Visit to a builder of welding and drilling fixtures. They buy clamps from our catalogue and want a pneumatic clamp that presses parts down onto a fixture plate and keeps hold if the air fails. We expect 2,000 a year.

**Work**
- Hold 2 kN against lifting, with the contact point 35 mm ahead of the front fixing screws. Less is accepted further out.
- Press with at least 650 N at the end of closing, on 6 bar air.
- Set the contact point anywhere from 25 to 50 mm ahead of the front screws, and from 8 to 20 mm above the mounting face.
- Open 90° for loading from above, and let go on the same 6 bar that closed it. The line is relieved at 8.3 bar.
- Run 500,000 cycles without new pivots, among spatter, chips and coolant.

**Fit**
- Their plate is 20 mm thick with four tapped M6 holes, 22 mm apart fore and aft and 44 mm across. Its rear edge is 15 mm behind the rear holes.
- Width 80 mm at most, since clamps stand side by side.
- When closed, nothing more than 120 mm above the mounting face, so that a torch can pass.
- Behind the plate's edge there is room 250 mm down from the mounting face and 170 mm back from the rear holes.
- Mass 1.5 kg at most. Fixtures are lifted by hand.
- Air comes in 6 x 4 mm tube. Their controller wants separate "open" and "closed" signals at 24 V DC, on M8 three-pin plugs, with sockets under the plate. The fixture has its own valve and guard.

**Cost**
Works cost no more than €90 complete.

Our works is a general metalworking shop with welding, machining, grinding, sheet and press work. Outside suppliers offer castings, forgings, mouldings, heat treatment, plating and catalogue pneumatics.

**Design reasoning**

**What 2 kN does to the linkage**

I measure x rearward from the lever's pivot A and y up from the mounting face. The arm turns on B at (30, 46). I put the pressure bolt at x = -41.5, which is 42.5 mm ahead of the front screws and so beyond the 35 mm asked for. It stands 71.5 mm from B, so 2 kN makes 143 N m. I keep that moment as the limit when the bolt is set further out.

The air cannot be what holds this, because it may fail. A worm drive would also lock, but it needs an air motor and is slow. A toggle locks by its geometry. A link joins C on the arm, at (6.4, 54), to D on the lever, at (10, 75). Its line passes 24.6 mm from B, so it carries 2,000 x 71.5 / 24.6 = 5.8 kN. The lever carries the same load in tension from D down to A. B sees about 3.9 kN.

When closed, the link stands 1.6° past centre. Its line misses A by 0.9 mm, on the side where a lifting load drives the linkage further onto its stop. The stop is the link's own front web, which lands on the flat top of the arm. More angle would lock harder, but it would also take more force to open.

**Where the cylinder can go**

From the rod's pin E to the bottom of its cap, a cylinder of this size is 295 mm long when the clamp is closed. Lying behind the clamp it would reach some 317 mm past the rear screws, and there is room for 170. Standing above the arm it breaks the 120 mm limit. So it hangs behind the plate's edge and pushes up on a cranked lever. It rocks about 17° on trunnions in its head, at F (81, -27), which keeps the frame's legs short.

Closed, the lower elbow reaches 153 mm behind the rear screws. Open, the cylinder hangs upright and its lower elbow is 219 mm below the mounting face. A 100 mm stroke would allow a longer lever tail and more torque, but it adds 37 mm and ends at 256, past the 250 allowed. I take 63 mm and use 62. The last millimetre makes sure that the link reaches its stop before the piston does.

I size the bore by what it takes to open the clamp. A 25 mm piston pushes with 491 mm² x 0.6 MPa = 295 N. At 63 mm from A that is 18.6 N m. With a 10 mm rod it pulls 247 N. I estimate that unlocking takes 150 to 180 N when the bolt is set to press with 1,100 N. A 20 mm cylinder with an 8 mm rod pulls only 158 N, so it may fail to open. A 32 mm one opens easily, but scaling the 378 g unit by bore squared adds about 240 g and takes the clamp past 1.5 kg.

**Plates in layers**

The price decides the construction. A cast or forged frame needs patterns or dies and then machining on most faces. Progressive tools do not pay at 2,000 a year. Laser-cut blanks, bent on the brake or in simple dies, need little tooling. All plates are S355, ordered in the cold-forming grade S355MC because some inside radii are only two thirds of the thickness.

From the middle outward come the arm, 12 mm thick; the base and link, with 4 mm walls; the 4 mm lever plates; and the 3 mm cheeks. Running gaps are 0.25 mm a side. The base carries the toggle's kilonewtons, and the cheeks carry only the cylinder. Base feet and cheek floors are stacked under the same four screws, and a flush rivet through each foot keeps them located when the screws are out. Thick 17 mm washers hold the feet down right up to their bends.

The cheeks stand 63 mm apart, just outside those washers. Two stays tie them. Stays with M5 nuts would bring the width to about 80.4 mm; riveted heads 1.8 mm high keep it at 72.6.

The arm is two 6 mm halves, welded together. They part ahead of the toggle to leave an 8.4 mm slot for the M8 bolt and close again at the nose. With the bolt fully out, 84.9 mm from B, the moment limit allows 1,684 N. Just ahead of the hump that carries C, the bending stress is then 1,684 x 51.1 / 512 = 168 MPa. One solid arm would need its slot milled.

**Pivots that last**

Plain pins in plate holes are cheapest, but soft plate would then be the running face under 5.8 kN. I press case-hardened bushes of 16MnCr5 into the inner members and run them on 7.45 mm stainless rivets that are fast in the outer plates. The bush lands see up to 78 MPa. Each bore has a recess for grease. Each rivet is necked into the left plate and headed over the right one on a 6 mm tenon, where shear is at most 2,900 / 28.3 = 103 MPa. The price is that worn pivots cannot be changed on the bench, and there is no grease nipple.

The cylinder joints are lightly loaded and do come apart: a hardened 6 mm pin with a clip at the rod end, and two trunnions held by M5 screws.

**Air, signals and building it**

The cylinder is a catalogue unit with a magnetic piston. Two reed switches, banded to the tube, report the piston near each end of its stroke. Their leads loop slackly to M8 plugs, so the cylinder can rock. Brass elbows turn the air tubes down alongside it.

The arm is welded, reamed, ground and plated before its bushes go in. The toggle is then riveted up as a unit and lowered between the riveted cheeks. Foot rivets, washers and mounting screws follow, and then the cylinder. Its rod is turned by the flats until the link lands before the stroke ends, then locked with the thin nut. Elbows, switches and pressure bolt come last. The nuts supplied on the mounting screws come off when the clamp goes onto a tapped plate.

**Check against the brief**

- Holding 2 kN with the air off: to be tested. The arm carries it by calculation at 42.5 mm ahead of the front screws, with less than 168 MPa against S355's yield of 355 MPa. For the pivots I have only pressure and shear; the rivets' bending, the lever, the link and the base feet have still to be worked out. I estimate that play and stretch reduce the 1.6° to 1.0°.
- Pressing 650 N: I estimate 890 N at 0.4 mm before the bolt's lowest point. To be tested. It is not available earlier in the swing.
- Contact point: met, 21 to 56 mm ahead and 6 to 22.9 mm up.
- Opening 90°: 91° as drawn, but not shown with tolerances. One millimetre less rod travel leaves 88.7°, so a limit for setting the rod has to be worked out.
- Letting go on 6 bar: to be tested, and the weakest point. The bolt must be set to 1,100 N at most. Work that is too thick can stall the clamp or be gripped with up to 1,600 N, which I estimate takes 215 N to free. If the grease fails, that margin is gone.
- 500,000 cycles: to be tested, as are the switches close to welding current. Spatter, chips and coolant belong in that test: the bushes have no seals, and need them or a nipple if the grease washes out.
- Fixing holes and plate edge: met, 22 x 44 mm, and the legs go down 22 mm behind the rear holes, clear of the edge at 15.
- Width: met, 72.6 mm.
- Closed height: met, 98.5 mm.
- Room behind the plate: met for the clamp itself, 219 mm down when open and 153 mm back when closed. The air tubes leave downward and have only 31 mm left to turn in; to be tested, and if they kink the lower elbow must point upward.
- Mass: met by tally, 1.3 to 1.4 kg; to be weighed.
- Air tube, open signal and plugs: met, with elbows for 6 x 4 mm tube, a 24 V reed switch and M8 three-pin plugs.
- Closed signal: not met. The link is 21.3 mm long and D is 53.9 mm from A, so with the 1.0° that I estimate play and stretch leave, the rod moves only 21.3 x sin 1.0° x 63 / 53.9 = 0.4 mm from dead centre to the stop. A reed switch comes on earlier than that, so a clamp stalled on thick work can report closed while only the air holds it. A proximity switch that sees the lever reach its closed position must replace the closed reed switch; whether it picks out that last 0.4 mm reliably is to be tested, and it may cost more. Its place has still to be worked out: the lever closes forward, into the room through which the arm and its saddles swing up, so the switch must stand to one side of their path, and the lever needs a flag that reaches out to it. The model below still has the closed reed switch on the cylinder's tube, and the clamp can't be released until that is changed.
- 8.3 bar: met for the cylinder, a 10 bar unit. How hard the linkage then grips work that is too thick is to be tested. In proportion, freeing it would take 215 x 8.3 / 6 = 297 N, more than the 247 N at 6 bar, so the buyer must be asked for a regulator.
- €90: not costed. The cylinder and switches are likely to decide it; their quotes and our own times must be added up before release.

design.py (build123d, millimetres) builds the pieces and their assembly, and ends with product, the parts list, where each made piece names the folder of its shop programs. Its other words: bodies: what moves as one, the first standing still; joins: how the copies of a body hold; joints: a tree, each at 0 in the pose drawn; after: joints that move first; holds_by: the pair that keeps a setting, or hand, or load; flexible: thin and springy; stops: copies that meet at the end of a range; loops: pins that close a linkage; followers: pushed along until they touch; cables: drawn only; order: each copy with the way it comes from, and how far; show: about six seconds of the product at work; stands: false if it is held, hung or bolted down; mounted: what a wall, door or bench holds; set: formed after fitting; hosted: borne by the machine named in part_of; part_of: the larger machine; in_place: wound, tied or threaded where it sits; carries: the load of its use; yearly: how many are made in a year; spec: the ratings, loads, sizes and flows of such a product; drives: what moves each axis; tools: tool points with their payload. Part 1 of 2:

FILE: design.py
"""Pneumatic hold-down toggle clamp, 2 kN, with a hanging 25 x 63 cylinder and two end switches."""
import math

from build123d import *


# Plates are drawn with x rearward from pivot A, y up from the mounting face and z to the left.
MOUNT_HEIGHT = 201
PIVOT_A = (0, 22)  # lever on base
PIVOT_B = (30, 46)  # arm on base
PIVOT_C = (6.4, 54)  # link on arm: 1.6 degrees past centre when closed, which locks it and still lets the rod side open it
PIVOT_D = (10, 75)  # link on lever
PIVOT_E = (45, 90)  # rod end on lever
PIVOT_F = (81, -27)  # cylinder on cheeks
STAYS = [(45, 27), (57, 7)]

# The plate stack, from the middle outward
PLATE_T = 3  # cheeks and saddles
ARM_T, TOGGLE_T = 6, 4  # each arm half; base, link and lever: sized for 2 kN at the bolt, 5.8 kN in the link
SIDE_PLAY = 0.25
FORK_IN = ARM_T + SIDE_PLAY  # inner faces of base and link
FORK_OUT = FORK_IN + TOGGLE_T
LEVER_IN = FORK_OUT + SIDE_PLAY
LEVER_OUT = LEVER_IN + TOGGLE_T
BEND_R, TOGGLE_BEND_R = 3, 4
RUN_ON = 12  # how far the form of a die runs on past its plate

# Pivots: a hard bush is pressed into the inner plates, and turns in grease on a shouldered rivet that is fast in the outer plates.
RIVET_HEAD_D, RIVET_HEAD_H, RIVET_RIM = 10, 1.8, 0.5
RIVET_D, TENON_D, PIN_D = 7.5, 6, 6  # a rivet's journal, its end that is headed over, and the rod pin
HEAD_RELIEF = 0.2  # under a short rivet's head, so that its shoulder alone seats in the fork
BUSH_D, BUSH_LAND, GREASE_ROOM_D = 10, 5.25, 8  # the grease lies between a land at each end of the bore
SPACER_D, SPACER_BORE, SPACER_L = 13, BUSH_D + 0.2, 2 * FORK_IN
FIT = 0.05  # running clearance, taken off each shaft
PRESS = 0.03  # interference of the bushes and the rivets' necks in their reamed holes
LEAD_IN, CHAMFER, ROOT_R = 0.3, 0.5, 0.5

# Cheeks and base
FLOOR_FRONT, FLOOR_REAR = -9, 33
CHEEK_IN = 31.5  # inner face beside the base
CHEEK_TOP, LEG_R = 33.5, 11
RELIEF_R = 2.5
SEAM = 0.4  # between the floor's halves, and the weld's root gap at the arm's nose
CREASE_Y = 2.5  # upper crease of the leg's offset
CREASE_LOW = [(FLOOR_REAR + RELIEF_R, -41), (86, -7)]  # its slanting lower crease
CHEEK_OUTLINE = [
    (FLOOR_FRONT, -1, 0), (FLOOR_REAR, -1, 0), ((FLOOR_REAR + RELIEF_R, 4), -RELIEF_R), (39, 3, 1.5), (43, 3, 4),
    (PIVOT_F, LEG_R), (78.5, 3, 40), (59.5, CHEEK_TOP, 8), (18.5, CHEEK_TOP, 8), (FLOOR_FRONT, 12.5, 6)]
BASE_EYE_R = 7.5
BASE_BEND_R = 3.2
FLANGE_EDGE, FLANGE_TOP = CHEEK_IN - BEND_R, PLATE_T + TOGGLE_T
MOUNT_XS, MOUNT_HOLE = (1, 23), 6.6  # four M6 bolts, ISO 273 medium holes
MOUNT_Z = 22  # the heads pass the lever
MOUNT_SCREW_L, WASHER_D, WASHER_BORE, WASHER_T = 25, 17, 6.4, 3  # DIN 7349 washers hold each foot down right up to its bend
FOOT_RIVET_X, FOOT_RIVET_D, FOOT_RIVET_HEAD_D = sum(MOUNT_XS) / 2, 4.2, 7  # a 4 mm rivet swells to fill its hole, and so locates each foot on its floor
STAY_D, STAY_HEAD_D = 8, 8.5
STAY_TENON_D = 5.5

# Arm and pressure bolt
ARM_H, ARM_TIP = 16, -65
ARM_TOP, ARM_UNDER = PIVOT_B[1] + ARM_H / 2, PIVOT_B[1] - ARM_H / 2
ARM_JOGGLE = (-11.5, -19)
SLOT_W = 8.4
HUMP_R, HUMP_FILLETS = 8, (2.5, 8)  # front and rear
BOLT_X, BOLT_L, BOLT_HEAD_Y = -41.5, 55, 6
SADDLE_L, SADDLE_T, SADDLE_LIP = 18, PLATE_T, 2.5
SADDLE_R, SADDLE_HOLE = 2, 8.5
SADDLE_IN = SLOT_W / 2 + ARM_T + SADDLE_R + SIDE_PLAY
BASE_OUTLINE = [
    (FLOOR_FRONT, -1, 0), (FLOOR_REAR, -1, 0), (FLOOR_REAR, 24, 6), (44, 35, 2), (44, 39, 2),
    (PIVOT_B[0] + BASE_EYE_R, 39, 1.5), (PIVOT_B, BASE_EYE_R), (8, 33, 4), (FLOOR_FRONT, 33, 9)]

# Lever and link
LEVER_R, LEVER_FOOT_R, KNEE_R = 8.5, 7.5, 10
LEVER_BULGE = 2.2  # clears the rivet heads at B and C
LEVER_JOGGLES = (6.5, 13, 39.5, 46.5)  # from A toward D
TAIL_JOGGLE = (16, 27)  # from D toward E
LINK_FRONT, LINK_REAR, LINK_WEB_TOP = 15.5, 10.5, 14.5
LINK_WEB_IN = LINK_FRONT - TOGGLE_T
LINK_EYE_R, LINK_RELIEF_Y, LINK_RELIEF_R = 7.5, -0.5, 1.8  # a notch behind the web lifts the link's bends clear of the hump's fillet

# The cylinder is bought complete; it is drawn with z along the rod from pivot F and x toward the ports.
BORE, STROKE, STROKE_LEFT = 25, 63, 1  # travel left when the link is on its stop
TUBE_D, TUBE_TOP, TUBE_BOTTOM = 27, -27, -155
TUBE_L = TUBE_TOP - TUBE_BOTTOM
COVER_D, COVER_FLATS, COVER_CHAMFER, COVER_EDGE = 35, 31, 2.5, 1
HEAD_TOP, NOSE_D, NOSE_TOP, CAP_L = 13, 30, 21, 18
PORT_D, PORT_PITCH, PORT_DRILL, PORT_DEPTH = 9.728, 0.907, 8.8, 8.5  # Rp1/8 pipe thread, ISO 7-1
PORT_FACE, PORT_SPOT_D = 16, 14
HEAD_PORT, CAP_PORT = 10, 8  # from the tube's ends
SPIGOT_L, GALLERY_D, GALLERY_PAST_PORT = 14, 13, 5
VENT_W, VENT_DEPTH = 4, 3  # lets the air reach the piston's whole face at each end of the stroke
BEAD_AT, BEAD_R, BEAD_DEPTH = 3.5, 3, 0.6  # the tube is rolled into a groove on each spigot
BEAD_W = 2 * math.sqrt(BEAD_DEPTH * (2 * BEAD_R - BEAD_DEPTH))
WIPER_D, WIPER_H, WIPER_SEAT, WIPER_LIP, NOSE_BORE = 16, 4, 14.5, 0.3, 13.5  # the wiper lies in a closed groove
PISTON_L, PISTON_TOP = TUBE_L - 2 * SPIGOT_L - STROKE, TUBE_TOP - SPIGOT_L - STROKE_LEFT  # over its bumpers
ROD_D, ROD_SHOULDER, ROD_CONE, ROD_THREAD_L = 10, 86.5, 1, 24
ROD_FLATS, ROD_FLATS_L, ROD_FLATS_AT = 8, 5, 84.5
ROD_END_W, ROD_END_L = 14, 21
TONGUE_T, TONGUE_L, ROD_END_TAP, ROD_END_DRILL = 10, 10.5, 12, 14
TAIL_IN = TONGUE_T / 2 + SIDE_PLAY
TAIL_OUT = TAIL_IN + TOGGLE_T
CLIP_GROOVE_D, CLIP_GROOVE_W, CLIP_D, CLIP_T, PIN_END = 4, 0.75, 9, 0.7, 1.8  # DIN 6799 size 4
PIN_GRIP = 2 * TAIL_OUT + SIDE_PLAY
LEG_IN = COVER_FLATS / 2 + SIDE_PLAY  # the cheeks' legs are set in to the head's flats
TRUNNION_FLANGE_D, TRUNNION_FLANGE_T = 17, 3
TRUNNION_D, TRUNNION_BORE, TRUNNION_SUNK, TRUNNION_SCREW_L = 10, 5.5, 1.5, 14
TRUNNION_TAP, TRUNNION_DRILL = 6.8, 8  # below the seat; the flat-bottomed hole stops short of the rod's bore
TRUNNION_SEAT, TRUNNION_L = COVER_FLATS / 2 - TRUNNION_SUNK, TRUNNION_SUNK + PLATE_T + 2 * SIDE_PLAY

# Elbows, switches and plugs
ELBOW_D, ELBOW_REACH, ELBOW_DROP, ELBOW_NUT_AT, ELBOW_NUT_L, ELBOW_NUT_AF = 10.5, 19, 29, 14, 12, 12
ELBOW_THREAD_L, ELBOW_SPIGOT_D, ELBOW_NUT_DEPTH, ELBOW_BORE, HOSE_D, HOSE_BORE = 6.5, 10, 9, 3, 6, 4  # for 6 x 4 nylon tube
ELBOW_SPIGOT_END = ELBOW_NUT_AT + ELBOW_NUT_DEPTH  # the nut's floor tightens on the spigot's end
SWITCH_L, SWITCH_W, SWITCH_FACE, SWITCH_R, SLEEVE_L, LEAD_D = 34, 6, 19, 1, 4, 3
LEAD_AT, LAMP_AT = SWITCH_FACE - 2.7, 30  # the magnet stops level with a lamp; the bands slide to set it
SWITCHES = [(-31, 24, 0), (-153, -13, 180)]  # place along the tube, turn about it, end for end
BAND_W, BAND_AT = 12, 20
BAND_T, EAR_GAP, EAR_TIP, EAR_SCREW_AT, EAR_HOLE = 0.5, 3, 23, 19, 3.4
PLUG_D, PLUG_L = 10, 36  # M8 three-pin plug, IEC 61076-2-104
PLUGS = [(-28, 22, 44), (-28, 12, 33)]  # where the fixture's sockets hold them
LEAD_WAYS = [  # each lead's points and headings in the product: those that rock with the cylinder, then those that lie still
    ([((101, -19, 81), (-0.5, 0.05, -0.85))], [((44, 6, 61), (-0.9, 0.4, 0.1)), ((10, 18, 61), (-1, 0.2, -0.2))]),
    ([((94, -24, 74), (-1, 0, 0))], [((44, -10, 61), (-0.85, 0.35, -0.35)), ((13, 4, 47), (-0.85, 0.35, -0.4))])]

# Metric threads: diameter, pitch, tap drill
M3, M5, M8 = (3, 0.5, 2.5), (5, 0.8, 4.2), (8, 1.25, 6.8)
M8_AF, M8_HEAD_H, M8_NUT_H, M8_THIN_H = 13, 5.3, 6.8, 4
DRILL_POINT = 140

ON_BASE = (Align.CENTER, Align.CENTER, Align.MIN)
HANGING = (Align.CENTER, Align.CENTER, Align.MAX)
FLIP = Rot(180, 0, 0)


def heading(start, end):
    return math.degrees(math.atan2(end[1] - start[1], end[0] - start[0]))


TAIL_L = math.dist(PIVOT_D, PIVOT_E)
LINK_L, LINK_LEAN = math.dist(PIVOT_C, PIVOT_D), 90 - heading(PIVOT_C, PIVOT_D)
ROD_REACH, CYLINDER_LEAN = math.dist(PIVOT_F, PIVOT_E), heading(PIVOT_F, PIVOT_E) - 90
LINK_OUTLINE = [  # from C, with y toward D; the web's lower edge is the closed stop and lies flat on the arm
    *((-x, -x * math.tan(math.radians(LINK_LEAN)), 0) for x in (LINK_FRONT + 1, LINK_WEB_IN)),
    ((LINK_RELIEF_R - LINK_WEB_IN, LINK_RELIEF_Y), -LINK_RELIEF_R), ((0, 0), LINK_EYE_R), (LINK_REAR, 2, 5), (LINK_REAR, 10.5, 3),
    (LINK_EYE_R - 1, 15, 3), ((0, LINK_L), LINK_EYE_R), (-LINK_EYE_R, LINK_WEB_TOP, 2.5), (-LINK_FRONT - 1, LINK_WEB_TOP, 0)]


def outline(corners):
    """A plate's outline, anticlockwise: (x, y, r) is a rounded corner and ((x, y), r) an eye, hollow if r < 0."""
    eyes = [(Vector(c[0]), c[1]) if len(c) == 2 else (Vector(c[:2]), 0) for c in corners]
    sides = []
    for (p, r), (q, s) in zip(eyes, eyes[1:] + eyes[:1]):
        way = math.atan2(q.Y - p.Y, q.X - p.X) + math.asin((r - s) / (q - p).length)
        out = Vector(math.sin(way), -math.cos(way))
        sides.append((p + out * r, q + out * s))
    with BuildSketch() as sketch:
        with BuildLine():
            for (start, end), (following, _) in zip(sides, sides[1:] + sides[:1]):
                Line(start, end)
                if (following - end).length > 1e-6:
                    TangentArc(end, following, tangent=end - start)
        make_face()
        for x, y, r in (c for c in corners if len(c) == 3 and c[2]):
            fillet(sketch.vertices().sort_by_distance((x, y, 0))[0], r)
    return sketch.sketch


def strip(points, thickness, radius):
    """The section of a bent sheet: points follow one face, and the metal lies to their left."""
    points = [Vector(p) for p in points]
    ways = [(q - p).normalized() for p, q in zip(points, points[1:])]
    face, back = [], []
    for p, before, after in zip(points, ways[:1] + ways, ways + ways[-1:]):
        turn = before.cross(after).Z
        q = p + Vector(0, 0, thickness).cross(before + after) / (1 + before.dot(after))
        radii = (0, 0) if abs(turn) < 1e-9 else (radius + thickness, radius)[::1 if turn > 0 else -1]
        face.append((p.X, p.Y, radii[0]))
        back.append((q.X, q.Y, radii[1]))
    return outline(face + back[::-1])


def half_section(points):
    """Half the section of a round piece, from (diameter, z) points; a third number bows the way there to that radius."""
    with BuildSketch(Plane.XZ) as sketch:
        with BuildLine():
            for p, q in zip(points, points[1:] + points[:1]):
                ends = (p[0] / 2, p[1]), (q[0] / 2, q[1])
                RadiusArc(*ends, q[2]) if len(q) == 3 else Line(*ends)
        make_face()
    return sketch.sketch


def bow(chord, rise):
    """Radius of the arc that rises so far over a chord."""
    return chord ** 2 / (8 * rise) + rise / 2


def point_length(drill):
    return drill / 2 / math.tan(math.radians(DRILL_POINT / 2))


def edge_on(start, end):
    """The plane that stands on the line from start to end, with the plate's z upward."""
    way = (Vector(end) - Vector(start)).normalized()
    return Plane(origin=start, x_dir=way, z_dir=way.cross(Vector(0, 0, 1)))


def eye(place, d, inner, outer):
    """A pivot hole between two faces of a plate, with a lead-in at each mouth."""
    mouth = d + 2 * LEAD_IN + 1
    return Pos(place) * turned([(0, outer + 0.5), (mouth, outer + 0.5), (d, outer - LEAD_IN), (d, inner + LEAD_IN), (mouth, inner - 0.5), (0, inner - 0.5)])


def other_hand(part):
    with BuildPart() as hand:
        add(part)
        mirror(about=Plane.XY, mode=Mode.REPLACE)
    return hand.part


def foot_rivet_hole():
    """Through foot and floor, countersunk in both."""
    return Pos(FOOT_RIVET_X, FLANGE_TOP, MOUNT_Z) * Rot(-90, 0, 0) * make_foot_rivet()


def cheek_form():
    """Sheet with half the floor folded in at the front, and the leg set in toward the cylinder at the rear."""
    top, bottom = CHEEK_TOP + RUN_ON, PIVOT_F[1] - LEG_R - RUN_ON
    (front, _), (rear, _) = CREASE_LOW
    floor = strip([(PLATE_T, -RUN_ON), (PLATE_T, CHEEK_IN), (top, CHEEK_IN)], PLATE_T, BEND_R)
    offsets = [Plane.YZ.offset(x) * strip([(bottom, LEG_IN), (y, LEG_IN), (CREASE_Y, CHEEK_IN), (top, CHEEK_IN)], PLATE_T, BEND_R)
               for x, y in CREASE_LOW]
    with BuildPart() as form:
        extrude(Plane.YZ.offset(front) * floor, front - FLOOR_FRONT + RUN_ON, dir=(-1, 0, 0))
        loft(offsets, ruled=True)
        extrude(offsets[1], PIVOT_F[0] + LEG_R + RUN_ON - rear, dir=(1, 0, 0))
    return form.part


def make_cheek_left():
    with BuildPart() as cheek:
        add(cheek_form())
        extrude(Plane.XY.offset(SEAM / 2) * outline(CHEEK_OUTLINE), CHEEK_IN + RUN_ON, dir=(0, 0, 1), mode=Mode.INTERSECT)
        add([eye(place, STAY_TENON_D, CHEEK_IN, CHEEK_IN + PLATE_T) for place in STAYS], mode=Mode.SUBTRACT)
        add(eye(PIVOT_F, TRUNNION_D, LEG_IN, LEG_IN + PLATE_T), mode=Mode.SUBTRACT)
        with Locations(Plane.XZ), Locations(*[(x, MOUNT_Z) for x in MOUNT_XS]):
            Hole(MOUNT_HOLE / 2, PLATE_T + 1)
        add(foot_rivet_hole(), mode=Mode.SUBTRACT)
    return cheek.part


def make_cheek_right():
    return other_hand(make_cheek_left())


def base_half(rivet_hole):
    angle = strip([(ARM_TOP + RUN_ON, FORK_OUT), (FLANGE_TOP, FORK_OUT), (FLANGE_TOP, FLANGE_EDGE)], TOGGLE_T, BASE_BEND_R)
    with BuildPart() as base:
        extrude(Plane.YZ * angle, FLOOR_REAR + RUN_ON, both=True)
        extrude(outline(BASE_OUTLINE), CHEEK_IN, dir=(0, 0, 1), mode=Mode.INTERSECT)
        for place, d in ((PIVOT_A, BUSH_D), (PIVOT_B, rivet_hole)):
            add(eye(place, d, FORK_IN, FORK_OUT), mode=Mode.SUBTRACT)
        with Locations(Plane.XZ), Locations(*[(x, MOUNT_Z) for x in MOUNT_XS]):
            Hole(MOUNT_HOLE / 2)
        add(foot_rivet_hole(), mode=Mode.SUBTRACT)
    return base.part


def make_base_left():
    return base_half(RIVET_D)


def make_base_right():
    return other_hand(base_half(TENON_D))


def arm_form():
    """Sheet that steps out to the side of the slot and curls back to the middle at the nose."""
    nose, side = ARM_TIP + ARM_T, SLOT_W / 2
    path = [(nose, -RUN_ON), (nose, side), (ARM_JOGGLE[1], side), (ARM_JOGGLE[0], 0), (PIVOT_B[0] + ARM_H / 2 + RUN_ON, 0)]
    with BuildPart() as form:
        extrude(Plane.XZ.offset(-PIVOT_B[1]) * strip(path, ARM_T, side), ARM_H + RUN_ON, both=True)
    return form.part


def arm_outline(tip=ARM_TIP - 1):
    with BuildSketch() as sketch:
        add(outline([(tip, ARM_UNDER, 0), (PIVOT_B, ARM_H / 2), (tip, ARM_TOP, 0)]))
        with Locations(PIVOT_C):
            Circle(HUMP_R)
        for side, radius in zip((-1, 1), HUMP_FILLETS):
            fillet(sketch.vertices().sort_by_distance((PIVOT_C[0] + side * HUMP_R, ARM_TOP, 0))[0], radius)
    return sketch.sketch


def make_arm_left():
    with BuildPart() as arm:
        add(arm_form())
        extrude(arm_outline(), RUN_ON, dir=(0, 0, 1), mode=Mode.INTERSECT)
        with Locations((ARM_TIP, PIVOT_B[1])):
            Box(ARM_H, 2 * ARM_H, SEAM, mode=Mode.SUBTRACT)
        add([eye(place, BUSH_D, -ARM_T, ARM_T) for place in (PIVOT_B, PIVOT_C)], mode=Mode.SUBTRACT)
    return arm.part


def make_arm_right():
    return other_hand(make_arm_left())


def lever_form():
    """Sheet that bulges out between A and D, and steps in toward the rod end between D and E."""
    past, knee = LEVER_R + RUN_ON, LEVER_JOGGLES[-1] + 2
    levels = (LEVER_IN, LEVER_IN + LEVER_BULGE, LEVER_IN + LEVER_BULGE, LEVER_IN)
    leg = [(-past, LEVER_IN), *zip(LEVER_JOGGLES, levels), (knee, LEVER_IN)]
    tail = [(-past, LEVER_IN), *zip(TAIL_JOGGLE, (LEVER_IN, TAIL_IN)), (TAIL_L + past, TAIL_IN)]
    along_leg = edge_on(PIVOT_A, PIVOT_D)
    with BuildPart() as form:
        extrude(edge_on(PIVOT_D, PIVOT_E) * strip(tail, TOGGLE_T, TOGGLE_BEND_R), past, both=True)
        split(bisect_by=Plane(along_leg.origin + along_leg.x_dir * knee, z_dir=along_leg.x_dir))
        extrude(along_leg * strip(leg, TOGGLE_T, TOGGLE_BEND_R), past, both=True)
    return form.part


def lever_outline(foot=PIVOT_A, tail=PIVOT_E):
    with BuildSketch() as sketch:
        add(outline([(foot, LEVER_FOOT_R), (PIVOT_D, LEVER_R)]))
        add(outline([(PIVOT_D, LEVER_R), (tail, LEVER_R)]))
        fillet(sketch.vertices().sort_by_distance((*PIVOT_B, 0))[0], KNEE_R)
    return sketch.sketch


def lever_plate(rivet_hole):
    with BuildPart() as lever:
        add(lever_form())
        extrude(lever_outline(), LEVER_OUT + RUN_ON, dir=(0, 0, 1), mode=Mode.INTERSECT)
        add([eye(place, rivet_hole, LEVER_IN, LEVER_OUT) for place in (PIVOT_A, PIVOT_D)], mode=Mode.SUBTRACT)
        add(eye(PIVOT_E, PIN_D, TAIL_IN, TAIL_OUT), mode=Mode.SUBTRACT)
    return lever.part


def make_lever_left():
    return lever_plate(RIVET_D)


def make_lever_right():
    return other_hand(lever_plate(TENON_D))


def link_form():
    """Sheet folded to a U round the arm's hump; the origin is C and y points to D."""
    web, rear = -LINK_WEB_IN, LINK_REAR + RUN_ON
    channel = strip([(rear, -FORK_IN), (web, -FORK_IN), (web, FORK_IN), (rear, FORK_IN)], TOGGLE_T, TOGGLE_BEND_R)
    with BuildPart() as form:
        extrude(Plane.XZ.offset(-LINK_L / 2) * channel, LINK_L + RUN_ON, both=True)
    return form.part


def make_link():
    with BuildPart() as link:
        add(link_form())
        extrude(outline(LINK_OUTLINE), RUN_ON, both=True, mode=Mode.INTERSECT)
        for rivet_hole, faces in ((RIVET_D, (FORK_IN, FORK_OUT)), (TENON_D, (-FORK_OUT, -FORK_IN))):
            add([eye((0, 0), rivet_hole, *faces), eye((0, LINK_L), BUSH_D, *faces)], mode=Mode.SUBTRACT)
    return link.part


def saddle_form(past=0):
    """Sheet with two lips that straddle the arm."""
    lips = [(-SADDLE_IN, -SADDLE_LIP - past), (-SADDLE_IN, 0), (SADDLE_IN, 0), (SADDLE_IN, -SADDLE_LIP - past)]
    with BuildPart() as form:
        extrude(Plane.YZ * strip(lips, SADDLE_T, SADDLE_R), SADDLE_L / 2 + past, both=True)
    return form.part


def make_saddle():
    with BuildPart() as saddle:
        add(saddle_form())
        Hole(SADDLE_HOLE / 2)
    return saddle.part


def turned(points):
    with BuildPart() as piece:
        revolve(half_section(points), Axis.Z)
    return piece.part


def ring(outside, bore, length, lead_in=0):
    with BuildPart() as piece:
        Cylinder(outside / 2, length, align=ON_BASE)
        Hole(bore / 2)
        if lead_in:
            chamfer(piece.edges().filter_by(GeomType.CIRCLE), lead_in)
    return piece.part


def domed_head(d=RIVET_HEAD_D, relief=0):
    """Profile of a head that bears on z = 0, or stands clear of it by its relief."""
    return [(0, RIVET_HEAD_H), (d, RIVET_RIM, bow(d, RIVET_HEAD_H - RIVET_RIM)), (d, relief)]


def riveted(shank, head_d=RIVET_HEAD_D):
    """A shank of this profile, with the same domed head at both ends."""
    start, end = shank[0][1], shank[-1][1]
    return turned([*domed_head(head_d, start), *shank, (head_d, end), (head_d, end - RIVET_RIM), (0, end - RIVET_HEAD_H, bow(head_d, RIVET_HEAD_H - RIVET_RIM))])


def pivot_shank(grip, relief=0):
    """A neck that is tight in the left plate, the journal, and a tenon whose shoulder spaces the right plate."""
    neck, journal, shoulder = RIVET_D + PRESS, RIVET_D - FIT, TOGGLE_T - grip
    return [(neck, relief), (neck, LEAD_IN - TOGGLE_T), (journal, -TOGGLE_T), (journal, shoulder), (TENON_D, shoulder), (TENON_D, -grip)]


def make_short_rivet():
    return riveted(pivot_shank(2 * FORK_OUT, HEAD_RELIEF))


def make_long_rivet():
    return riveted(pivot_shank(2 * LEVER_OUT))


def make_stay():
    """Spaces the cheeks, and is riveted over outside both."""
    near, far = -PLATE_T, -PLATE_T - 2 * CHEEK_IN
    return riveted([(STAY_TENON_D, 0), (STAY_TENON_D, near), (STAY_D - 2 * LEAD_IN, near), (STAY_D, near - LEAD_IN),
                    (STAY_D, far + LEAD_IN), (STAY_D - 2 * LEAD_IN, far), (STAY_TENON_D, far), (STAY_TENON_D, far - PLATE_T)], STAY_HEAD_D)


def pivot_bush(length):
    with BuildPart() as bush:
        add(ring(BUSH_D + PRESS, RIVET_D, length, LEAD_IN))
        with Locations((0, 0, length / 2)):
            Cylinder(GREASE_ROOM_D / 2, length - 2 * BUSH_LAND, mode=Mode.SUBTRACT)
    return bush.part


def make_short_bush():
    return pivot_bush(2 * ARM_T)


def make_long_bush():
    return pivot_bush(2 * FORK_OUT)


def make_spacer():
    return ring(SPACER_D, SPACER_BORE, SPACER_L, LEAD_IN)


def make_trunnion():
    d, top = TRUNNION_D - FIT, TRUNNION_L + TRUNNION_FLANGE_T
    with BuildPart() as trunnion:
        revolve(half_section([(0, top), (TRUNNION_FLANGE_D - 2 * CHAMFER, top), (TRUNNION_FLANGE_D, top - CHAMFER), (TRUNNION_FLANGE_D, TRUNNION_L),
                              (d + 2 * ROOT_R, TRUNNION_L), (d, TRUNNION_L - ROOT_R, -ROOT_R), (d, CHAMFER), (d - 2 * CHAMFER, 0), (0, 0)]), Axis.Z)
        Hole(TRUNNION_BORE / 2)
    return trunnion.part


def make_rod_pin():
    d, groove_end = PIN_D - FIT, -PIN_GRIP - CLIP_GROOVE_W
    tip = groove_end - PIN_END
    return turned([*domed_head(), (d + 2 * ROOT_R, 0), (d, -ROOT_R, -ROOT_R), (d, -PIN_GRIP),
                   (CLIP_GROOVE_D, -PIN_GRIP), (CLIP_GROOVE_D, groove_end), (d, groove_end),
                   (d, tip + CHAMFER), (d - 2 * CHAMFER, tip), (0, tip)])


def blind_thread(tap, drill):
    """Half the section of a blind M8 hole that rises from z = 0."""
    return half_section([(0, 0), (M8[0] + 2 * LEAD_IN, 0), (M8[0], LEAD_IN), (M8[0], tap), (M8[2], tap), (M8[2], drill), (0, drill + point_length(M8[2]))])


def make_rod_end():
    """Square block, tapped M8, with a tongue between the lever's tails; the origin is E."""
    with BuildPart() as end:
        with Locations((0, 0, -TONGUE_L)):
            Box(ROD_END_W, ROD_END_W, ROD_END_L - TONGUE_L, align=HANGING)
        Box(ROD_END_W, TONGUE_T, TONGUE_L, align=HANGING)
        with Locations(Plane.XZ):
            Cylinder(ROD_END_W / 2, TONGUE_T)
            add(eye((0, 0), PIN_D, -TONGUE_T / 2, TONGUE_T / 2), mode=Mode.SUBTRACT)
        revolve(Pos(0, 0, -ROD_END_L) * blind_thread(ROD_END_TAP, ROD_END_DRILL), Axis.Z, mode=Mode.SUBTRACT)
    return end.part


# Bought parts. The cylinder's seals, guide bush, magnet and bumpers are its maker's


def make_rod():
    """The cylinder's moving part: piston and rod, threaded M8, with spanner flats under the shoulder."""
    d, tip, tail = ROD_D - FIT, ROD_SHOULDER + ROD_THREAD_L, PISTON_TOP - PISTON_L
    with BuildPart() as rod:
        revolve(half_section([(0, tip), (M8[0] - 2, tip), (M8[0], tip - 1), (M8[0], ROD_SHOULDER + ROD_CONE), (d, ROD_SHOULDER), (d, PISTON_TOP),
                              (BORE - FIT, PISTON_TOP), (BORE - FIT, tail), (0, tail)]), Axis.Z)
        with Locations((0, 0, ROD_FLATS_AT)), GridLocations(0, ROD_FLATS + ROD_D, 1, 2):
            Box(ROD_D, ROD_D, ROD_FLATS_L, mode=Mode.SUBTRACT)
    return rod.part


def cover(length, port):
    """What head and cap share: a round body with flats and a port, and a spigot that rises from z = 0 into the tube."""
    floor = -port - GALLERY_PAST_PORT
    with BuildPart() as body:
        revolve(half_section([
            (0, floor), (GALLERY_D, floor), (GALLERY_D, SPIGOT_L), (BORE, SPIGOT_L), (BORE, BEAD_AT + BEAD_W / 2), (BORE, BEAD_AT - BEAD_W / 2, -BEAD_R),
            (BORE, 0), (COVER_D - 2 * COVER_CHAMFER, 0), (COVER_D, -COVER_CHAMFER),
            (COVER_D, COVER_EDGE - length), (COVER_D - 2 * COVER_EDGE, -length), (0, -length)]), Axis.Z)
        with Locations((0, 0, SPIGOT_L)):
            Box(COVER_D, VENT_W, VENT_DEPTH, align=HANGING, mode=Mode.SUBTRACT)
        with GridLocations(0, COVER_FLATS + COVER_D, 1, 2):
            Box(COVER_D, COVER_D, length, align=HANGING, mode=Mode.SUBTRACT)
        with Locations(Plane(origin=(PORT_FACE, 0, -port), z_dir=(1, 0, 0))):
            Cylinder(PORT_SPOT_D / 2, COVER_D, align=ON_BASE, mode=Mode.SUBTRACT)
            Hole(PORT_D / 2, PORT_DEPTH)
            Hole(PORT_DRILL / 2, PORT_FACE - GALLERY_D / 4)
    return body.part


def make_head():
    """The cylinder's front cover, with a seat and a tapped hole for a trunnion in each flat."""
    groove_top = WIPER_SEAT + WIPER_H
    with BuildPart() as head:
        with Locations(Pos(0, 0, TUBE_TOP) * FLIP):
            add(cover(HEAD_TOP - TUBE_TOP, HEAD_PORT))
        revolve(half_section([(0, NOSE_TOP), (NOSE_D - 2 * COVER_EDGE, NOSE_TOP), (NOSE_D, NOSE_TOP - COVER_EDGE), (NOSE_D, HEAD_TOP), (0, HEAD_TOP)]), Axis.Z)
        revolve(half_section([(0, NOSE_TOP), (NOSE_BORE, NOSE_TOP), (NOSE_BORE, groove_top), (WIPER_D, groove_top), (WIPER_D, WIPER_SEAT),
                              (ROD_D, WIPER_SEAT), (ROD_D, TUBE_TOP), (0, TUBE_TOP)]), Axis.Z, mode=Mode.SUBTRACT)
        with Locations(*[Plane(origin=(0, side * COVER_FLATS / 2, 0), z_dir=(0, side, 0)) for side in (-1, 1)]):
            CounterSinkHole(TRUNNION_D / 2, TRUNNION_D / 2 + LEAD_IN, TRUNNION_SUNK, 90)
            Hole(M5[0] / 2, TRUNNION_SUNK + TRUNNION_TAP)
            Hole(M5[2] / 2, TRUNNION_SUNK + TRUNNION_DRILL)
    return head.part


def make_cap():
    return cover(CAP_L, CAP_PORT)


def make_tube():
    """A bead is rolled in near each end."""
    near, far = BEAD_AT - BEAD_W / 2, BEAD_AT + BEAD_W / 2
    return turned([(TUBE_D, TUBE_L), (TUBE_D, TUBE_L - near), (TUBE_D, TUBE_L - far, -BEAD_R), (TUBE_D, far), (TUBE_D, near, -BEAD_R), (TUBE_D, 0),
                   (BORE, 0), (BORE, near), (BORE, far, BEAD_R), (BORE, TUBE_L - far), (BORE, TUBE_L - near, BEAD_R), (BORE, TUBE_L)])


def make_wiper():
    return turned([(ROD_D + 1, 0), (WIPER_D, 0), (WIPER_D, WIPER_H), (NOSE_BORE, WIPER_H), (NOSE_BORE - 1, WIPER_H - 1.5),
                   (ROD_D + 1, WIPER_H + 0.5), (ROD_D - 2 * WIPER_LIP, WIPER_H + 0.5), (ROD_D + 1, WIPER_H / 2)])


def band_inside():
    """What the band encloses: the tube, the switch's waist toward -y and the gap between the ears."""
    x, y = SWITCH_W / 2 - SWITCH_R, SWITCH_R + BAND_T - SWITCH_FACE
    with BuildSketch() as sketch:
        add(outline([((-x, y), SWITCH_R), ((x, y), SWITCH_R), ((0, 0), TUBE_D / 2)]))
        Rectangle(EAR_GAP, EAR_TIP + 1, align=(Align.CENTER, Align.MIN))
        fillet(sketch.vertices().group_by(Axis.Y)[-2], SWITCH_R + BAND_T)
    return sketch.sketch


def make_band():
    with BuildPart() as band:
        with BuildSketch():
            offset(band_inside(), BAND_T)
            add(band_inside(), mode=Mode.SUBTRACT)
            split(bisect_by=Plane.XZ.offset(-EAR_TIP))
        extrude(amount=BAND_W / 2, both=True)
        with Locations(Plane(origin=(0, EAR_SCREW_AT, 0), z_dir=(1, 0, 0))):
            Hole(EAR_HOLE / 2)
    return band.part


def hexagon(flats, height):
    corners = flats / math.cos(math.pi / 6)
    with BuildPart() as prism:
        with BuildSketch():
            RegularPolygon(corners / 2, 6)
        extrude(amount=height)
        edge = 0.07 * flats
        revolve(half_section([(0, 0), (0.96 * flats, 0), (corners + 0.1, edge), (corners + 0.1, height - edge), (0.96 * flats, height), (0, height)]),
                Axis.Z, mode=Mode.INTERSECT)
    return prism.part


def make_nut(d, flats, height):
    with BuildPart() as nut:
        add(hexagon(flats, height))
        Hole(d / 2)
    return nut.part


def screw(d, length, head, key=None):
    """A shank under this head; key is the hexagon socket's size and depth."""
    with BuildPart() as part:
        Cylinder(d / 2, length, align=HANGING)
        chamfer(part.edges().sort_by(Axis.Z)[0], min(0.6, 0.12 * d))
        add(head)
        if key:
            with BuildSketch(Plane.XY.offset(head.bounding_box().max.Z)):
                RegularPolygon(key[0] / 2, 6, major_radius=False)
            extrude(amount=-key[1], mode=Mode.SUBTRACT)
    return part.part


def make_pressure_bolt():
    return screw(M8[0], BOLT_L, hexagon(M8_AF, M8_HEAD_H))


def make_mounting_screw():
    return screw(6, MOUNT_SCREW_L, turned([(0, 6), (9, 6), (10, 5.4), (10, 0), (0, 0)]), (5, 3.3))


def make_trunnion_screw():
    return screw(M5[0], TRUNNION_SCREW_L, turned([(0, 2.75), (3.8, 2.75), (9.5, 0.4, 5.5), (9.5, 0), (0, 0)]), (3, 2))


def make_band_screw():
    return screw(M3[0], 8, turned([(0, 3), (5, 3), (5.5, 2.7), (5.5, 0), (0, 0)]), (2.5, 1.6))


def make_foot_rivet():
    """Drawn as set, with its tail upset into the countersink under the floor."""
    sunk = (FOOT_RIVET_HEAD_D - FOOT_RIVET_D) / 2
    return turned([(0, 0), (FOOT_RIVET_HEAD_D, 0), (FOOT_RIVET_D, -sunk), (FOOT_RIVET_D, sunk - FLANGE_TOP), (FOOT_RIVET_HEAD_D, -FLANGE_TOP), (0, -FLANGE_TOP)])


def make_clip():
    with BuildPart() as clip:
        with BuildSketch():
            Circle(CLIP_D / 2)
            Circle(CLIP_GROOVE_D / 2, mode=Mode.SUBTRACT)
            Polygon((0, -1.4), (CLIP_D / 2, -2), (CLIP_D / 2, 2), (0, 1.4), align=None, mode=Mode.SUBTRACT)
            with PolarLocations(CLIP_GROOVE_D / 2, 2, 120, 240):
                Circle(1.1, mode=Mode.SUBTRACT)
        extrude(amount=CLIP_T)
    return clip.part


def make_elbow():
    """R1/8 into the port along -x, and a nipple for the air tube along -z."""
    with BuildPart() as elbow:
        with Locations(Plane.YZ.offset(-ELBOW_THREAD_L)):
            Cylinder(PORT_D / 2, ELBOW_THREAD_L + ELBOW_REACH / 2, align=ON_BASE)
        chamfer(elbow.edges().sort_by(Axis.X)[0], CHAMFER)
        with Locations(Plane.YZ):
            add(turned([(0, 1), (PORT_SPOT_D - 1, 1), (PORT_SPOT_D - 1, 2.5), (ELBOW_D - 1, 5), (0, 5)]))
        half, neck = ELBOW_D / 2, ELBOW_REACH / 2
        corner = outline([(neck, -half, 0), (ELBOW_REACH - half, -half, 0), (ELBOW_REACH - half, -neck, 0), (ELBOW_REACH + half, -neck, 0),
                          (ELBOW_REACH + half, half, 3), (neck, half, 0)])
        with BuildPart() as forging:
            extrude(Plane.XZ * corner, half, both=True)
            fillet(forging.edges().filter_by(Axis.Y, reverse=True).filter_by(lambda e: e.center().X > neck + 1 and e.center().Z > 1 - neck), 2.5)
        with Locations((ELBOW_REACH, 0, -neck)):
            Cylinder(ELBOW_SPIGOT_D / 2, ELBOW_SPIGOT_END - neck, align=HANGING)
            Cylinder(HOSE_BORE / 2, ELBOW_DROP - neck, align=HANGING)
        with Locations((ELBOW_REACH, 0, ELBOW_BORE / 2 + 0.5)):
            Cylinder(ELBOW_BORE / 2, 2 * ELBOW_DROP, align=HANGING, mode=Mode.SUBTRACT)
        with Locations(Plane.YZ.offset(ELBOW_REACH + ELBOW_BORE / 2 + 0.5)):
            Cylinder(ELBOW_BORE / 2 + 1, 2 * ELBOW_REACH, align=HANGING, mode=Mode.SUBTRACT)
    return elbow.part


def make_elbow_nut():
    with BuildPart() as nut:
        with Locations((0, 0, 2)):
            add(hexagon(ELBOW_NUT_AF, ELBOW_NUT_L - 2))
        Cone(ELBOW_SPIGOT_D / 2, ELBOW_NUT_AF / 2 - 0.5, 2, align=ON_BASE)
        with Locations((0, 0, ELBOW_NUT_L)):
            CounterBoreHole(HOSE_D / 2 + 0.1, ELBOW_SPIGOT_D / 2, ELBOW_NUT_DEPTH)
    return nut.part


LAMP_PLACE = Pos(0, 1 - SWITCH_FACE, -LAMP_AT) * Rot(90, 0, 0)


def make_switch():
    """Potted reed switch on the tube's -y side, with a waist for the band, a lamp, and a sleeve where the lead leaves."""
    def section(face):
        return outline([(-SWITCH_W / 2, -face, SWITCH_R), (SWITCH_W / 2, -face, SWITCH_R), (SWITCH_W / 2, 0, 0), (-SWITCH_W / 2, 0, 0)])

    with BuildPart() as switch:
        extrude(section(SWITCH_FACE), SWITCH_L, dir=(0, 0, -1))
        with Locations((0, 0, -BAND_AT)):
            Box(COVER_D, 2 * COVER_D, BAND_W + SIDE_PLAY, mode=Mode.SUBTRACT)
        extrude(section(SWITCH_FACE - BAND_T), SWITCH_L, dir=(0, 0, -1))
        Hole(TUBE_D / 2)
        with Locations((0, -LEAD_AT, -SWITCH_L)):
            Cone(LEAD_D / 2 + 0.3, LEAD_D / 2 + 0.8, SLEEVE_L, align=HANGING)
        with Locations(LAMP_PLACE):
            add(make_lamp(), mode=Mode.SUBTRACT)
    return switch.part


def make_lamp():
    with BuildPart() as lamp:
        with BuildSketch():
            SlotOverall(4, 2.5, rotation=90)
        extrude(amount=1.2)
    return lamp.part


def make_plug():
    """Sleeve, grip and threaded collar along z, with three pins in the keyed pattern."""
    with BuildPart() as plug:
        revolve(half_section([(0, 0), (LEAD_D + 1.5, 0), (6, 8), (PLUG_D, 11), (PLUG_D, 22), (7, 22), (7, 23), (PLUG_D, 23), (PLUG_D, 29),
                              (8, 29), (8, PLUG_L), (6, PLUG_L), (6, PLUG_L - 6), (0, PLUG_L - 6)]), Axis.Z)
        with Locations((0, 0, PLUG_L - 6)), PolarLocations(1.7, 3, 0, 270):
            Cylinder(0.5, 5, align=ON_BASE)
    return plug.part


# Places
PLATES = Pos(0, 0, MOUNT_HEIGHT) * Rot(90, 0, 0)
CYLINDER = Pos(PIVOT_F[0], 0, MOUNT_HEIGHT + PIVOT_F[1]) * Rot(0, -CYLINDER_LEAN, 0)
SIDES = (Rot(0, 0, 0), Rot(0, 180, 0))
PORTS = [CYLINDER * Pos(PORT_FACE, 0, z) for z in (TUBE_TOP + HEAD_PORT, TUBE_BOTTOM - CAP_PORT)]
SWITCH_PLACES = [CYLINDER * Pos(0, 0, z) * Rot(0, 0, turn) * Rot(0, over, 0) for z, turn, over in SWITCHES]
EARS = [place * Pos(0, EAR_SCREW_AT, -BAND_AT) * Rot(0, 90, 0) for place in SWITCH_PLACES]
MOUNTS = [Pos(x, side * MOUNT_Z, MOUNT_HEIGHT) for side in (-1, 1) for x in MOUNT_XS]
PLUG_PLACES = [Pos(*place) * Rot(0, -90, 0) for place in PLUGS]


def on_pivot(pivot, z=0):
    return PLATES * Pos(*pivot, z)


def on_rod(z):
    return CYLINDER * Pos(0, 0, z)


def on_bolt(y):
    return Pos(BOLT_X, 0, MOUNT_HEIGHT + y)


def point(place, *offset):
    return [round(v, 4) for v in (place * Pos(*(offset or (0, 0, 0)))).position]


def direction(place, *way):
    return [round(v, 6) for v in (place * Pos(*way)).position - place.position]

if __name__ == "__main__":
    stay, short_rivet, long_rivet = make_stay(), make_short_rivet(), make_long_rivet()
    short_bush, long_bush, saddle = make_short_bush(), make_long_bush(), make_saddle()
    trunnion, band, foot_rivet, washer = make_trunnion(), make_band(), make_foot_rivet(), ring(WASHER_D, WASHER_BORE, WASHER_T)
    bolt_nut, mounting_nut, band_nut = make_nut(M8[0], M8_AF, M8_NUT_H), make_nut(6, 10, 5.2), make_nut(3, 5.5, 2.4)
    mounting_screw, trunnion_screw, band_screw = make_mounting_screw(), make_trunnion_screw(), make_band_screw()
    elbow, elbow_nut, plug = make_elbow(), make_elbow_nut(), make_plug()
    switch, lamp = make_switch(), make_lamp()
    arm_edges = [on_bolt(ARM_TOP), on_bolt(ARM_UNDER) * FLIP]
    assembly = Compound(children=[
        PLATES * make_cheek_left(),  # Cheek left-1
        PLATES * make_cheek_right(),  # Cheek right-1
        PLATES * make_base_left(),  # Base left-1
        PLATES * make_base_right(),  # Base right-1
        *[on_pivot(place, CHEEK_IN + PLATE_T) * stay for place in STAYS],  # Stay
        *[Pos(FOOT_RIVET_X, side * MOUNT_Z, MOUNT_HEIGHT + FLANGE_TOP) * foot_rivet for side in (-1, 1)],  # Foot rivet
        *[place * Pos(0, 0, FLANGE_TOP) * washer for place in MOUNTS],  # Mounting washer
        *[place * Pos(0, 0, FLANGE_TOP + WASHER_T) * mounting_screw for place in MOUNTS],  # Mounting screw
        *[place * FLIP * mounting_nut for place in MOUNTS],  # Mounting nut
        PLATES * make_arm_left(),  # Arm left-1
        PLATES * make_arm_right(),  # Arm right-1
        PLATES * make_lever_left(),  # Lever left-1
        PLATES * make_lever_right(),  # Lever right-1
        on_pivot(PIVOT_C) * Rot(0, 0, -LINK_LEAN) * make_link(),  # Link-1
        *[on_pivot(pivot, FORK_OUT) * short_rivet for pivot in (PIVOT_B, PIVOT_C)],  # Short rivet
        *[on_pivot(pivot, -ARM_T) * short_bush for pivot in (PIVOT_B, PIVOT_C)],  # Short bush
        *[on_pivot(pivot, LEVER_OUT) * long_rivet for pivot in (PIVOT_A, PIVOT_D)],  # Long rivet
        *[on_pivot(pivot, -FORK_OUT) * long_bush for pivot in (PIVOT_A, PIVOT_D)],  # Long bush
        on_pivot(PIVOT_A, -SPACER_L / 2) * make_spacer(),  # Spacer-1
        on_bolt(BOLT_HEAD_Y + M8_HEAD_H) * Rot(180, 0, 20) * make_pressure_bolt(),  # Pressure bolt-1
        *[place * saddle for place in arm_edges],  # Saddle
        *[place * Pos(0, 0, SADDLE_T) * Rot(0, 0, 20) * bolt_nut for place in arm_edges],  # Bolt nut
        on_pivot(PIVOT_E, TAIL_OUT) * make_rod_pin(),  # Rod pin-1
        on_pivot(PIVOT_E, TAIL_OUT - PIN_GRIP - CLIP_T) * make_clip(),  # Clip-1
        on_rod(ROD_REACH) * make_rod_end(),  # Rod end-1
        on_rod(ROD_REACH - ROD_END_L - M8_THIN_H) * Rot(0, 0, 30) * make_nut(M8[0], M8_AF, M8_THIN_H),  # Lock nut-1
        CYLINDER * make_rod(),  # Rod-1
        CYLINDER * make_head(),  # Head-1
        on_rod(TUBE_BOTTOM) * make_tube(),  # Tube-1
        on_rod(TUBE_BOTTOM) * make_cap(),  # Cap-1
        on_rod(WIPER_SEAT) * make_wiper(),  # Wiper-1
        *[on_pivot(PIVOT_F) * side * Pos(0, 0, TRUNNION_SEAT) * trunnion for side in SIDES],  # Trunnion
        *[on_pivot(PIVOT_F) * side * Pos(0, 0, TRUNNION_SEAT + TRUNNION_L + TRUNNION_FLANGE_T) * trunnion_screw for side in SIDES],  # Trunnion screw
        *[place * elbow for place in PORTS],  # Elbow
        *[place * Pos(ELBOW_REACH, 0, -ELBOW_NUT_AT - ELBOW_NUT_L) * elbow_nut for place in PORTS],  # Elbow nut
        *[place * switch for place in SWITCH_PLACES],  # Switch
        *[place * LAMP_PLACE * lamp for place in SWITCH_PLACES],  # Switch lens
        *[place * Pos(0, 0, -BAND_AT) * band for place in SWITCH_PLACES],  # Band
        *[place * Pos(0, 0, EAR_GAP / 2 + BAND_T) * band_screw for place in EARS],  # Band screw
        *[place * FLIP * Pos(0, 0, EAR_GAP / 2 + BAND_T) * band_nut for place in EARS],  # Band nut
        *[place * plug for place in PLUG_PLACES],  # Plug
    ])

UP, DOWN, LEFT, RIGHT, FRONT, REAR = [0, 0, 1], [0, 0, -1], [0, -1, 0], [0, 1, 0], [-1, 0, 0], [1, 0, 0]
ROD_OUT, ROD_IN, PORT_WAY = direction(CYLINDER, 0, 0, 1), direction(CYLINDER, 0, 0, -1), direction(CYLINDER, 1, 0, 0)
TRAVEL = STROKE - STROKE_LEFT
BOLT_RISE = ARM_UNDER - SADDLE_T - M8_NUT_H - M8_HEAD_H - BOLT_HEAD_Y
NUT_TURN = 360 * BOLT_RISE / M8[1]
BOLT_REACH = [ARM_TIP + ARM_T + M8[0] / 2 + 2 * FIT - BOLT_X, ARM_JOGGLE[1] - 1 - BOLT_X]  # from the nose of the arm's slot to its root
BAR, BAR_MOST, HOLDING_FORCE, CLOSING_FORCE = 6, 8.3, 2000, 650
THRUST, THRUST_MOST = (round(math.pi * BORE ** 2 / 4 * bar / 10) for bar in (BAR, BAR_MOST))
CYLINDER_UNIT = f"double-acting air cylinder {BORE} x {STROKE}, 10 bar, magnetic piston, bumpers, head tapped for trunnions"
SWITCH_UNIT = "cylinder reed switch 24 V 50 mA, two-wire, with indicator and lead"


def made(name, material, finish, **more):
    return {name: {"folder": name.lower().replace(" ", "_"), "material": material, "finish": finish, **more}}


def thread(male, size, start, end):
    return {"male": male, "d": size[0], "pitch": size[1], "from": list(start), "to": list(end)}


def port_thread(z):
    return thread(False, (PORT_D, PORT_PITCH), (PORT_FACE, 0, z), (PORT_FACE - PORT_DEPTH, 0, z))


def put(copies, way, travel):
    return {"put": copies.split(", "), "from": way, "travel": travel}


def both(*names):
    return [f"{name}-{k}" for name in names for k in (1, 2)]


def at_mounts(name):
    return [f"{name}-{k + 1}" for k in range(len(MOUNTS))]


def lead(k):
    """From the switch's sleeve round the tube, then in a slack loop down to its plug."""
    switch_place, on_tube, loose = SWITCH_PLACES[k], *LEAD_WAYS[k]
    return {"d": LEAD_D, "finish": "light grey plastic", "through": [
        ["cylinder", point(switch_place, 0, -LEAD_AT, -SWITCH_L - SLEEVE_L), direction(switch_place, 0, 0, -1)],
        *[["cylinder", list(at), list(way)] for at, way in on_tube],
        *[["frame", list(at), list(way)] for at, way in loose],
        ["frame", point(PLUG_PLACES[k]), direction(PLUG_PLACES[k], 0, 0, 1)]]}


product = {
    "name": "Pneumatic hold-down toggle clamp",
    "yearly": 2000,
    "pieces": {
        # All plates are of the cold-forming grade S355MC, EN 10149-2, which bends to a radius of half its thickness
        **made("Cheek left", "structural steel S355", "zinc steel"),
        **made("Cheek right", "structural steel S355", "zinc steel"),
        **made("Base left", "structural steel S355", "zinc steel"),
        **made("Base right", "structural steel S355", "zinc steel"),
        **made("Arm left", "structural steel S355", "zinc steel"),
        **made("Arm right", "structural steel S355", "zinc steel"),
        **made("Lever left", "structural steel S355", "zinc steel"),
        **made("Lever right", "structural steel S355", "zinc steel"),
        **made("Link", "structural steel S355", "zinc steel"),
        **made("Saddle", "structural steel S355", "zinc steel"),
        **made("Stay", "stainless steel 304", "stainless steel", set=True),
        # The rivets are turned from bright drawn bar (1.4301, EN 10088-3), and headed orbitally.
        **made("Short rivet", "stainless steel 304", "stainless steel", set=True),
        **made("Long rivet", "stainless steel 304", "stainless steel", set=True),
        **made("Short bush", "case-hardening steel 16MnCr5", "steel"),
        **made("Long bush", "case-hardening steel 16MnCr5", "steel"),
        **made("Spacer", "free-cutting steel 11SMnPb30", "zinc steel"),
        **made("Trunnion", "case-hardening steel 16MnCr5", "zinc steel"),
        **made("Rod pin", "case-hardening steel 16MnCr5", "zinc steel"),
        **made("Rod end", "steel C45", "zinc steel", threads=[thread(False, M8, (0, 0, -ROD_END_L), (0, 0, ROD_END_TAP - ROD_END_L))]),
        "Head": {"bought": CYLINDER_UNIT, "material": "aluminium 6061-T6", "finish": "aluminium", "grams": 109, "threads": [
            port_thread(TUBE_TOP + HEAD_PORT),
            *(thread(False, M5, (0, side * TRUNNION_SEAT, 0), (0, side * (TRUNNION_SEAT - TRUNNION_TAP), 0)) for side in (-1, 1))]},
        "Tube": {"bought": CYLINDER_UNIT, "material": "stainless steel 304", "finish": "polished stainless steel", "grams": 82},
        "Cap": {"bought": CYLINDER_UNIT, "material": "aluminium 6061-T6", "finish": "aluminium", "grams": 49, "threads": [port_thread(-CAP_PORT)]},
        "Wiper": {"bought": CYLINDER_UNIT, "material": "rubber NBR", "finish": "black rubber", "grams": 0.5},
        "Rod": {"bought": CYLINDER_UNIT, "material": "stainless steel 303", "finish": "polished stainless steel", "grams": 137, "threads": [
            thread(True, M8, (0, 0, ROD_SHOULDER + ROD_THREAD_L), (0, 0, ROD_SHOULDER + 2 * ROD_CONE))]},  # with its aluminium piston
        "Band": {"bought": f"switch mounting band for a {BORE} mm round barrel", "material": "stainless steel 304", "finish": "stainless steel",
                 "grams": 5, "flexible": True},
        "Pressure bolt": {"bought": f"ISO4017 M8x{BOLT_L}", "finish": "zinc steel"},
        "Bolt nut": {"bought": "ISO4032 M8", "finish": "zinc steel"},
        "Lock nut": {"bought": "ISO4035 M8", "finish": "zinc steel"},
        "Foot rivet": {"bought": "solid steel rivet 4 x 10, 90 degree countersunk head", "material": "cold-heading steel C10C", "finish": "zinc steel", "grams": 1, "set": True},
        "Mounting washer": {"bought": "thick washer DIN 7349, 6.4 x 17 x 3", "material": "steel C45", "finish": "zinc steel", "grams": 4.6},
        "Mounting screw": {"bought": f"ISO4762 M6x{MOUNT_SCREW_L}", "finish": "zinc steel", "hosted": True},
        "Mounting nut": {"bought": "ISO4032 M6", "finish": "zinc steel"},  # the clamp stands on them; without them its floor bolts flat onto a tapped plate
        "Trunnion screw": {"bought": f"ISO7380 M5x{TRUNNION_SCREW_L}", "finish": "zinc steel"},
        "Band screw": {"bought": "ISO4762 M3x8", "finish": "stainless steel"},
        "Band nut": {"bought": "ISO4032 M3", "finish": "stainless steel"},
        "Clip": {"bought": "DIN6799 4"},
        # The elbow's R1/8 thread tapers 1:16 and is drawn parallel
        "Elbow": {"bought": "brass elbow fitting R1/8 for 6 x 4 air tube", "material": "brass CW617N", "finish": "brass", "grams": 23, "threads": [
            thread(True, (PORT_D, PORT_PITCH), (1, 0, 0), (-ELBOW_THREAD_L, 0, 0)),
            thread(True, (ELBOW_SPIGOT_D, 1), (ELBOW_REACH, 0, -ELBOW_REACH / 2), (ELBOW_REACH, 0, -ELBOW_SPIGOT_END))]},
        "Elbow nut": {"bought": "brass union nut M10x1 for 6 x 4 air tube", "material": "brass C360", "finish": "brass", "grams": 6, "threads": [
            thread(False, (ELBOW_SPIGOT_D, 1), (0, 0, ELBOW_NUT_L), (0, 0, ELBOW_NUT_L - ELBOW_NUT_DEPTH))]},
        "Switch": {"bought": SWITCH_UNIT, "material": "PBT-GF30", "finish": "#b9b5ac plastic", "grams": 8},
        "Switch lens": {"bought": SWITCH_UNIT, "material": "PC", "finish": "#3a1512 plastic", "grams": 0.02},
        "Plug": {"bought": "M8 three-pin sensor plug, 60 V 3 A", "material": "TPU", "finish": "light grey plastic", "grams": 7},
    },
    "bodies": {  # the rod pin is free to turn, and is counted with the lever
        "frame": ["Cheek left-1", "Cheek right-1", "Base left-1", "Base right-1", "Short rivet-1", "Long bush-1", "Spacer-1"],
        "arm": ["Arm left-1", "Arm right-1", *both("Short bush")],
        "saddles": both("Saddle"),
        "bolt": ["Pressure bolt-1"],
        "upper nut": ["Bolt nut-1"],
        "lower nut": ["Bolt nut-2"],
        "lever": ["Lever left-1", "Lever right-1", "Rod pin-1", "Clip-1", *both("Long rivet")],
        "link": ["Link-1", "Short rivet-2", "Long bush-2"],
        "cylinder": ["Head-1", "Tube-1", "Cap-1", "Wiper-1", *both(
            "Trunnion", "Trunnion screw", "Elbow", "Elbow nut", "Switch", "Switch lens", "Band", "Band screw", "Band nut")],
        "piston": ["Rod-1", "Rod end-1", "Lock nut-1"],
    },
    "joins": [
        ["Arm left-1", "Arm right-1", "weld"],  # TIG, along the edges and across the nose
        *[[stay_copy, cheek, "stake"] for stay_copy in both("Stay") for cheek in ("Cheek left-1", "Cheek right-1")],
        *[[f"Foot rivet-{k}", f"{plate} {hand}-1", "stake"] for k, hand in ((1, "left"), (2, "right")) for plate in ("Base", "Cheek")],
        *[[bush, half, "press"] for bush in both("Short bush") for half in ("Arm left-1", "Arm right-1")],
        *[["Long bush-1", half, "press"] for half in ("Base left-1", "Base right-1")],
        ["Long bush-2", "Link-1", "press"],
        ["Short rivet-1", "Base left-1", "press"],
        ["Short rivet-1", "Base right-1", "stake"],
        ["Short rivet-2", "Link-1", "stake"],
        *[[rivet, plate, how] for rivet in both("Long rivet") for plate, how in (("Lever left-1", "press"), ("Lever right-1", "stake"))],
        *[[f"Switch lens-{k}", f"Switch-{k}", "glue"] for k in (1, 2)],  # potted in
        *[[f"Band-{k}", held, "clamp"] for k in (1, 2) for held in ("Tube-1", f"Switch-{k}")],
    ],
    "joints": [  # the piston's two stops end every hinge's swing: rock 16.8, lever 48.5, link 100 and arm 91 degrees
        {"name": "rock", "type": "hinge", "on": "frame", "moves": "cylinder", "at": point(on_pivot(PIVOT_F)), "axis": RIGHT, "range": [0, 17]},
        {"name": "piston", "type": "slide", "on": "cylinder", "moves": "piston", "at": point(CYLINDER), "axis": ROD_OUT, "range": [-TRAVEL, 0]},
        {"name": "lever", "type": "hinge", "on": "frame", "moves": "lever", "at": point(on_pivot(PIVOT_A)), "axis": RIGHT, "range": [0, 49]},
        {"name": "link", "type": "hinge", "on": "lever", "moves": "link", "at": point(on_pivot(PIVOT_D)), "axis": RIGHT, "range": [0, 100.5]},
        {"name": "arm", "type": "hinge", "on": "frame", "moves": "arm", "at": point(on_pivot(PIVOT_B)), "axis": RIGHT, "range": [-0.1, 91.5]},
        {"name": "bolt reach", "type": "slide", "on": "arm", "moves": "saddles", "at": point(on_bolt(ARM_TOP)), "axis": REAR, "range": BOLT_REACH,
         "after": {"lower nut": -360}, "holds_by": ["Saddle-1", "Arm left-1"]},
        {"name": "bolt height", "type": "slide", "on": "saddles", "moves": "bolt", "at": point(on_bolt(ARM_TOP)), "axis": UP, "range": [0, BOLT_RISE],
         "after": {"lower nut": -NUT_TURN}},  # the loosened bolt can turn too, and a spanner holds its head
        # Both nuts can also be run off the bolt's end; their ranges are those that set the height
        {"name": "lower nut", "type": "screw", "on": "bolt", "moves": "lower nut", "at": point(on_bolt(ARM_UNDER - SADDLE_T)), "axis": UP, "pitch": M8[1],
         "range": [-NUT_TURN, 0]},
        {"name": "upper nut", "type": "screw", "on": "bolt", "moves": "upper nut", "at": point(on_bolt(ARM_TOP + SADDLE_T)), "axis": UP, "pitch": M8[1],
         "range": [-NUT_TURN, 0], "after": {"lower nut": -NUT_TURN}},
    ],
    "loops": [
        {"between": ["piston", "lever"], "at": point(on_pivot(PIVOT_E)), "axis": RIGHT},
        {"between": ["link", "arm"], "at": point(on_pivot(PIVOT_C)), "axis": RIGHT},
    ],
    # With the lower nut run back, the bolt hangs on the upper nut, which sets its height.
    "followers": [{"joint": "bolt height", "between": ["Bolt nut-1", "Saddle-1"], "toward": -1}],
    "stops": [
        {"joint": "piston", "at": 0, "between": ["Link-1", "Arm left-1"]},
        {"joint": "piston", "at": -TRAVEL, "between": ["Rod-1", "Cap-1"]},
    ],
    # The rating is the closing thrust; the rod side opens the clamp with 247 N at 6 bar
    "drives": [{"joint": "piston", "by": ["Tube-1", "Rod-1"], "rated": THRUST, "peak": THRUST_MOST, "speed": 300, "brake": False}],
    "tools": [{"on": "Pressure bolt-1", "at": point(on_bolt(BOLT_HEAD_Y)), "payload_kg": 0.1}],
    "carries": [{"on": ["Pressure bolt-1"], "newtons": HOLDING_FORCE, "way": UP}],
    # Air: 6 bar from the fixture's 5/2 valve; Elbow-2 closes the clamp and Elbow-1 opens it.
    # The fixture's throttles set the speed, and its guard keeps hands from the open linkage.
    # Supply: 24 V DC from the fixture's controller, 50 mA a switch at most; valve coils and stop circuit are the fixture's.
    # Switch-1 (closed): two-core lead to Plug-1, pin 1 on +24 V and pin 4 on the controller's input.
    # Switch-2 (open): two-core lead to Plug-2, wired likewise.
    "cables": [lead(0), lead(1)],
    "order": [
        {"group": "bushed arm", "steps": [
            {"put": ["Arm right-1"]},
            put("Arm left-1", LEFT, 20),  # then welded, reamed, ground and plated
            put("Short bush-1, Short bush-2", LEFT, 20)]},  # each bush is pressed in flush, down to the anvil
        {"group": "bushed link", "steps": [
            {"put": ["Link-1"]},
            put("Long bush-2", LEFT, 30)]},  # the anvil has a fork that stands between the walls
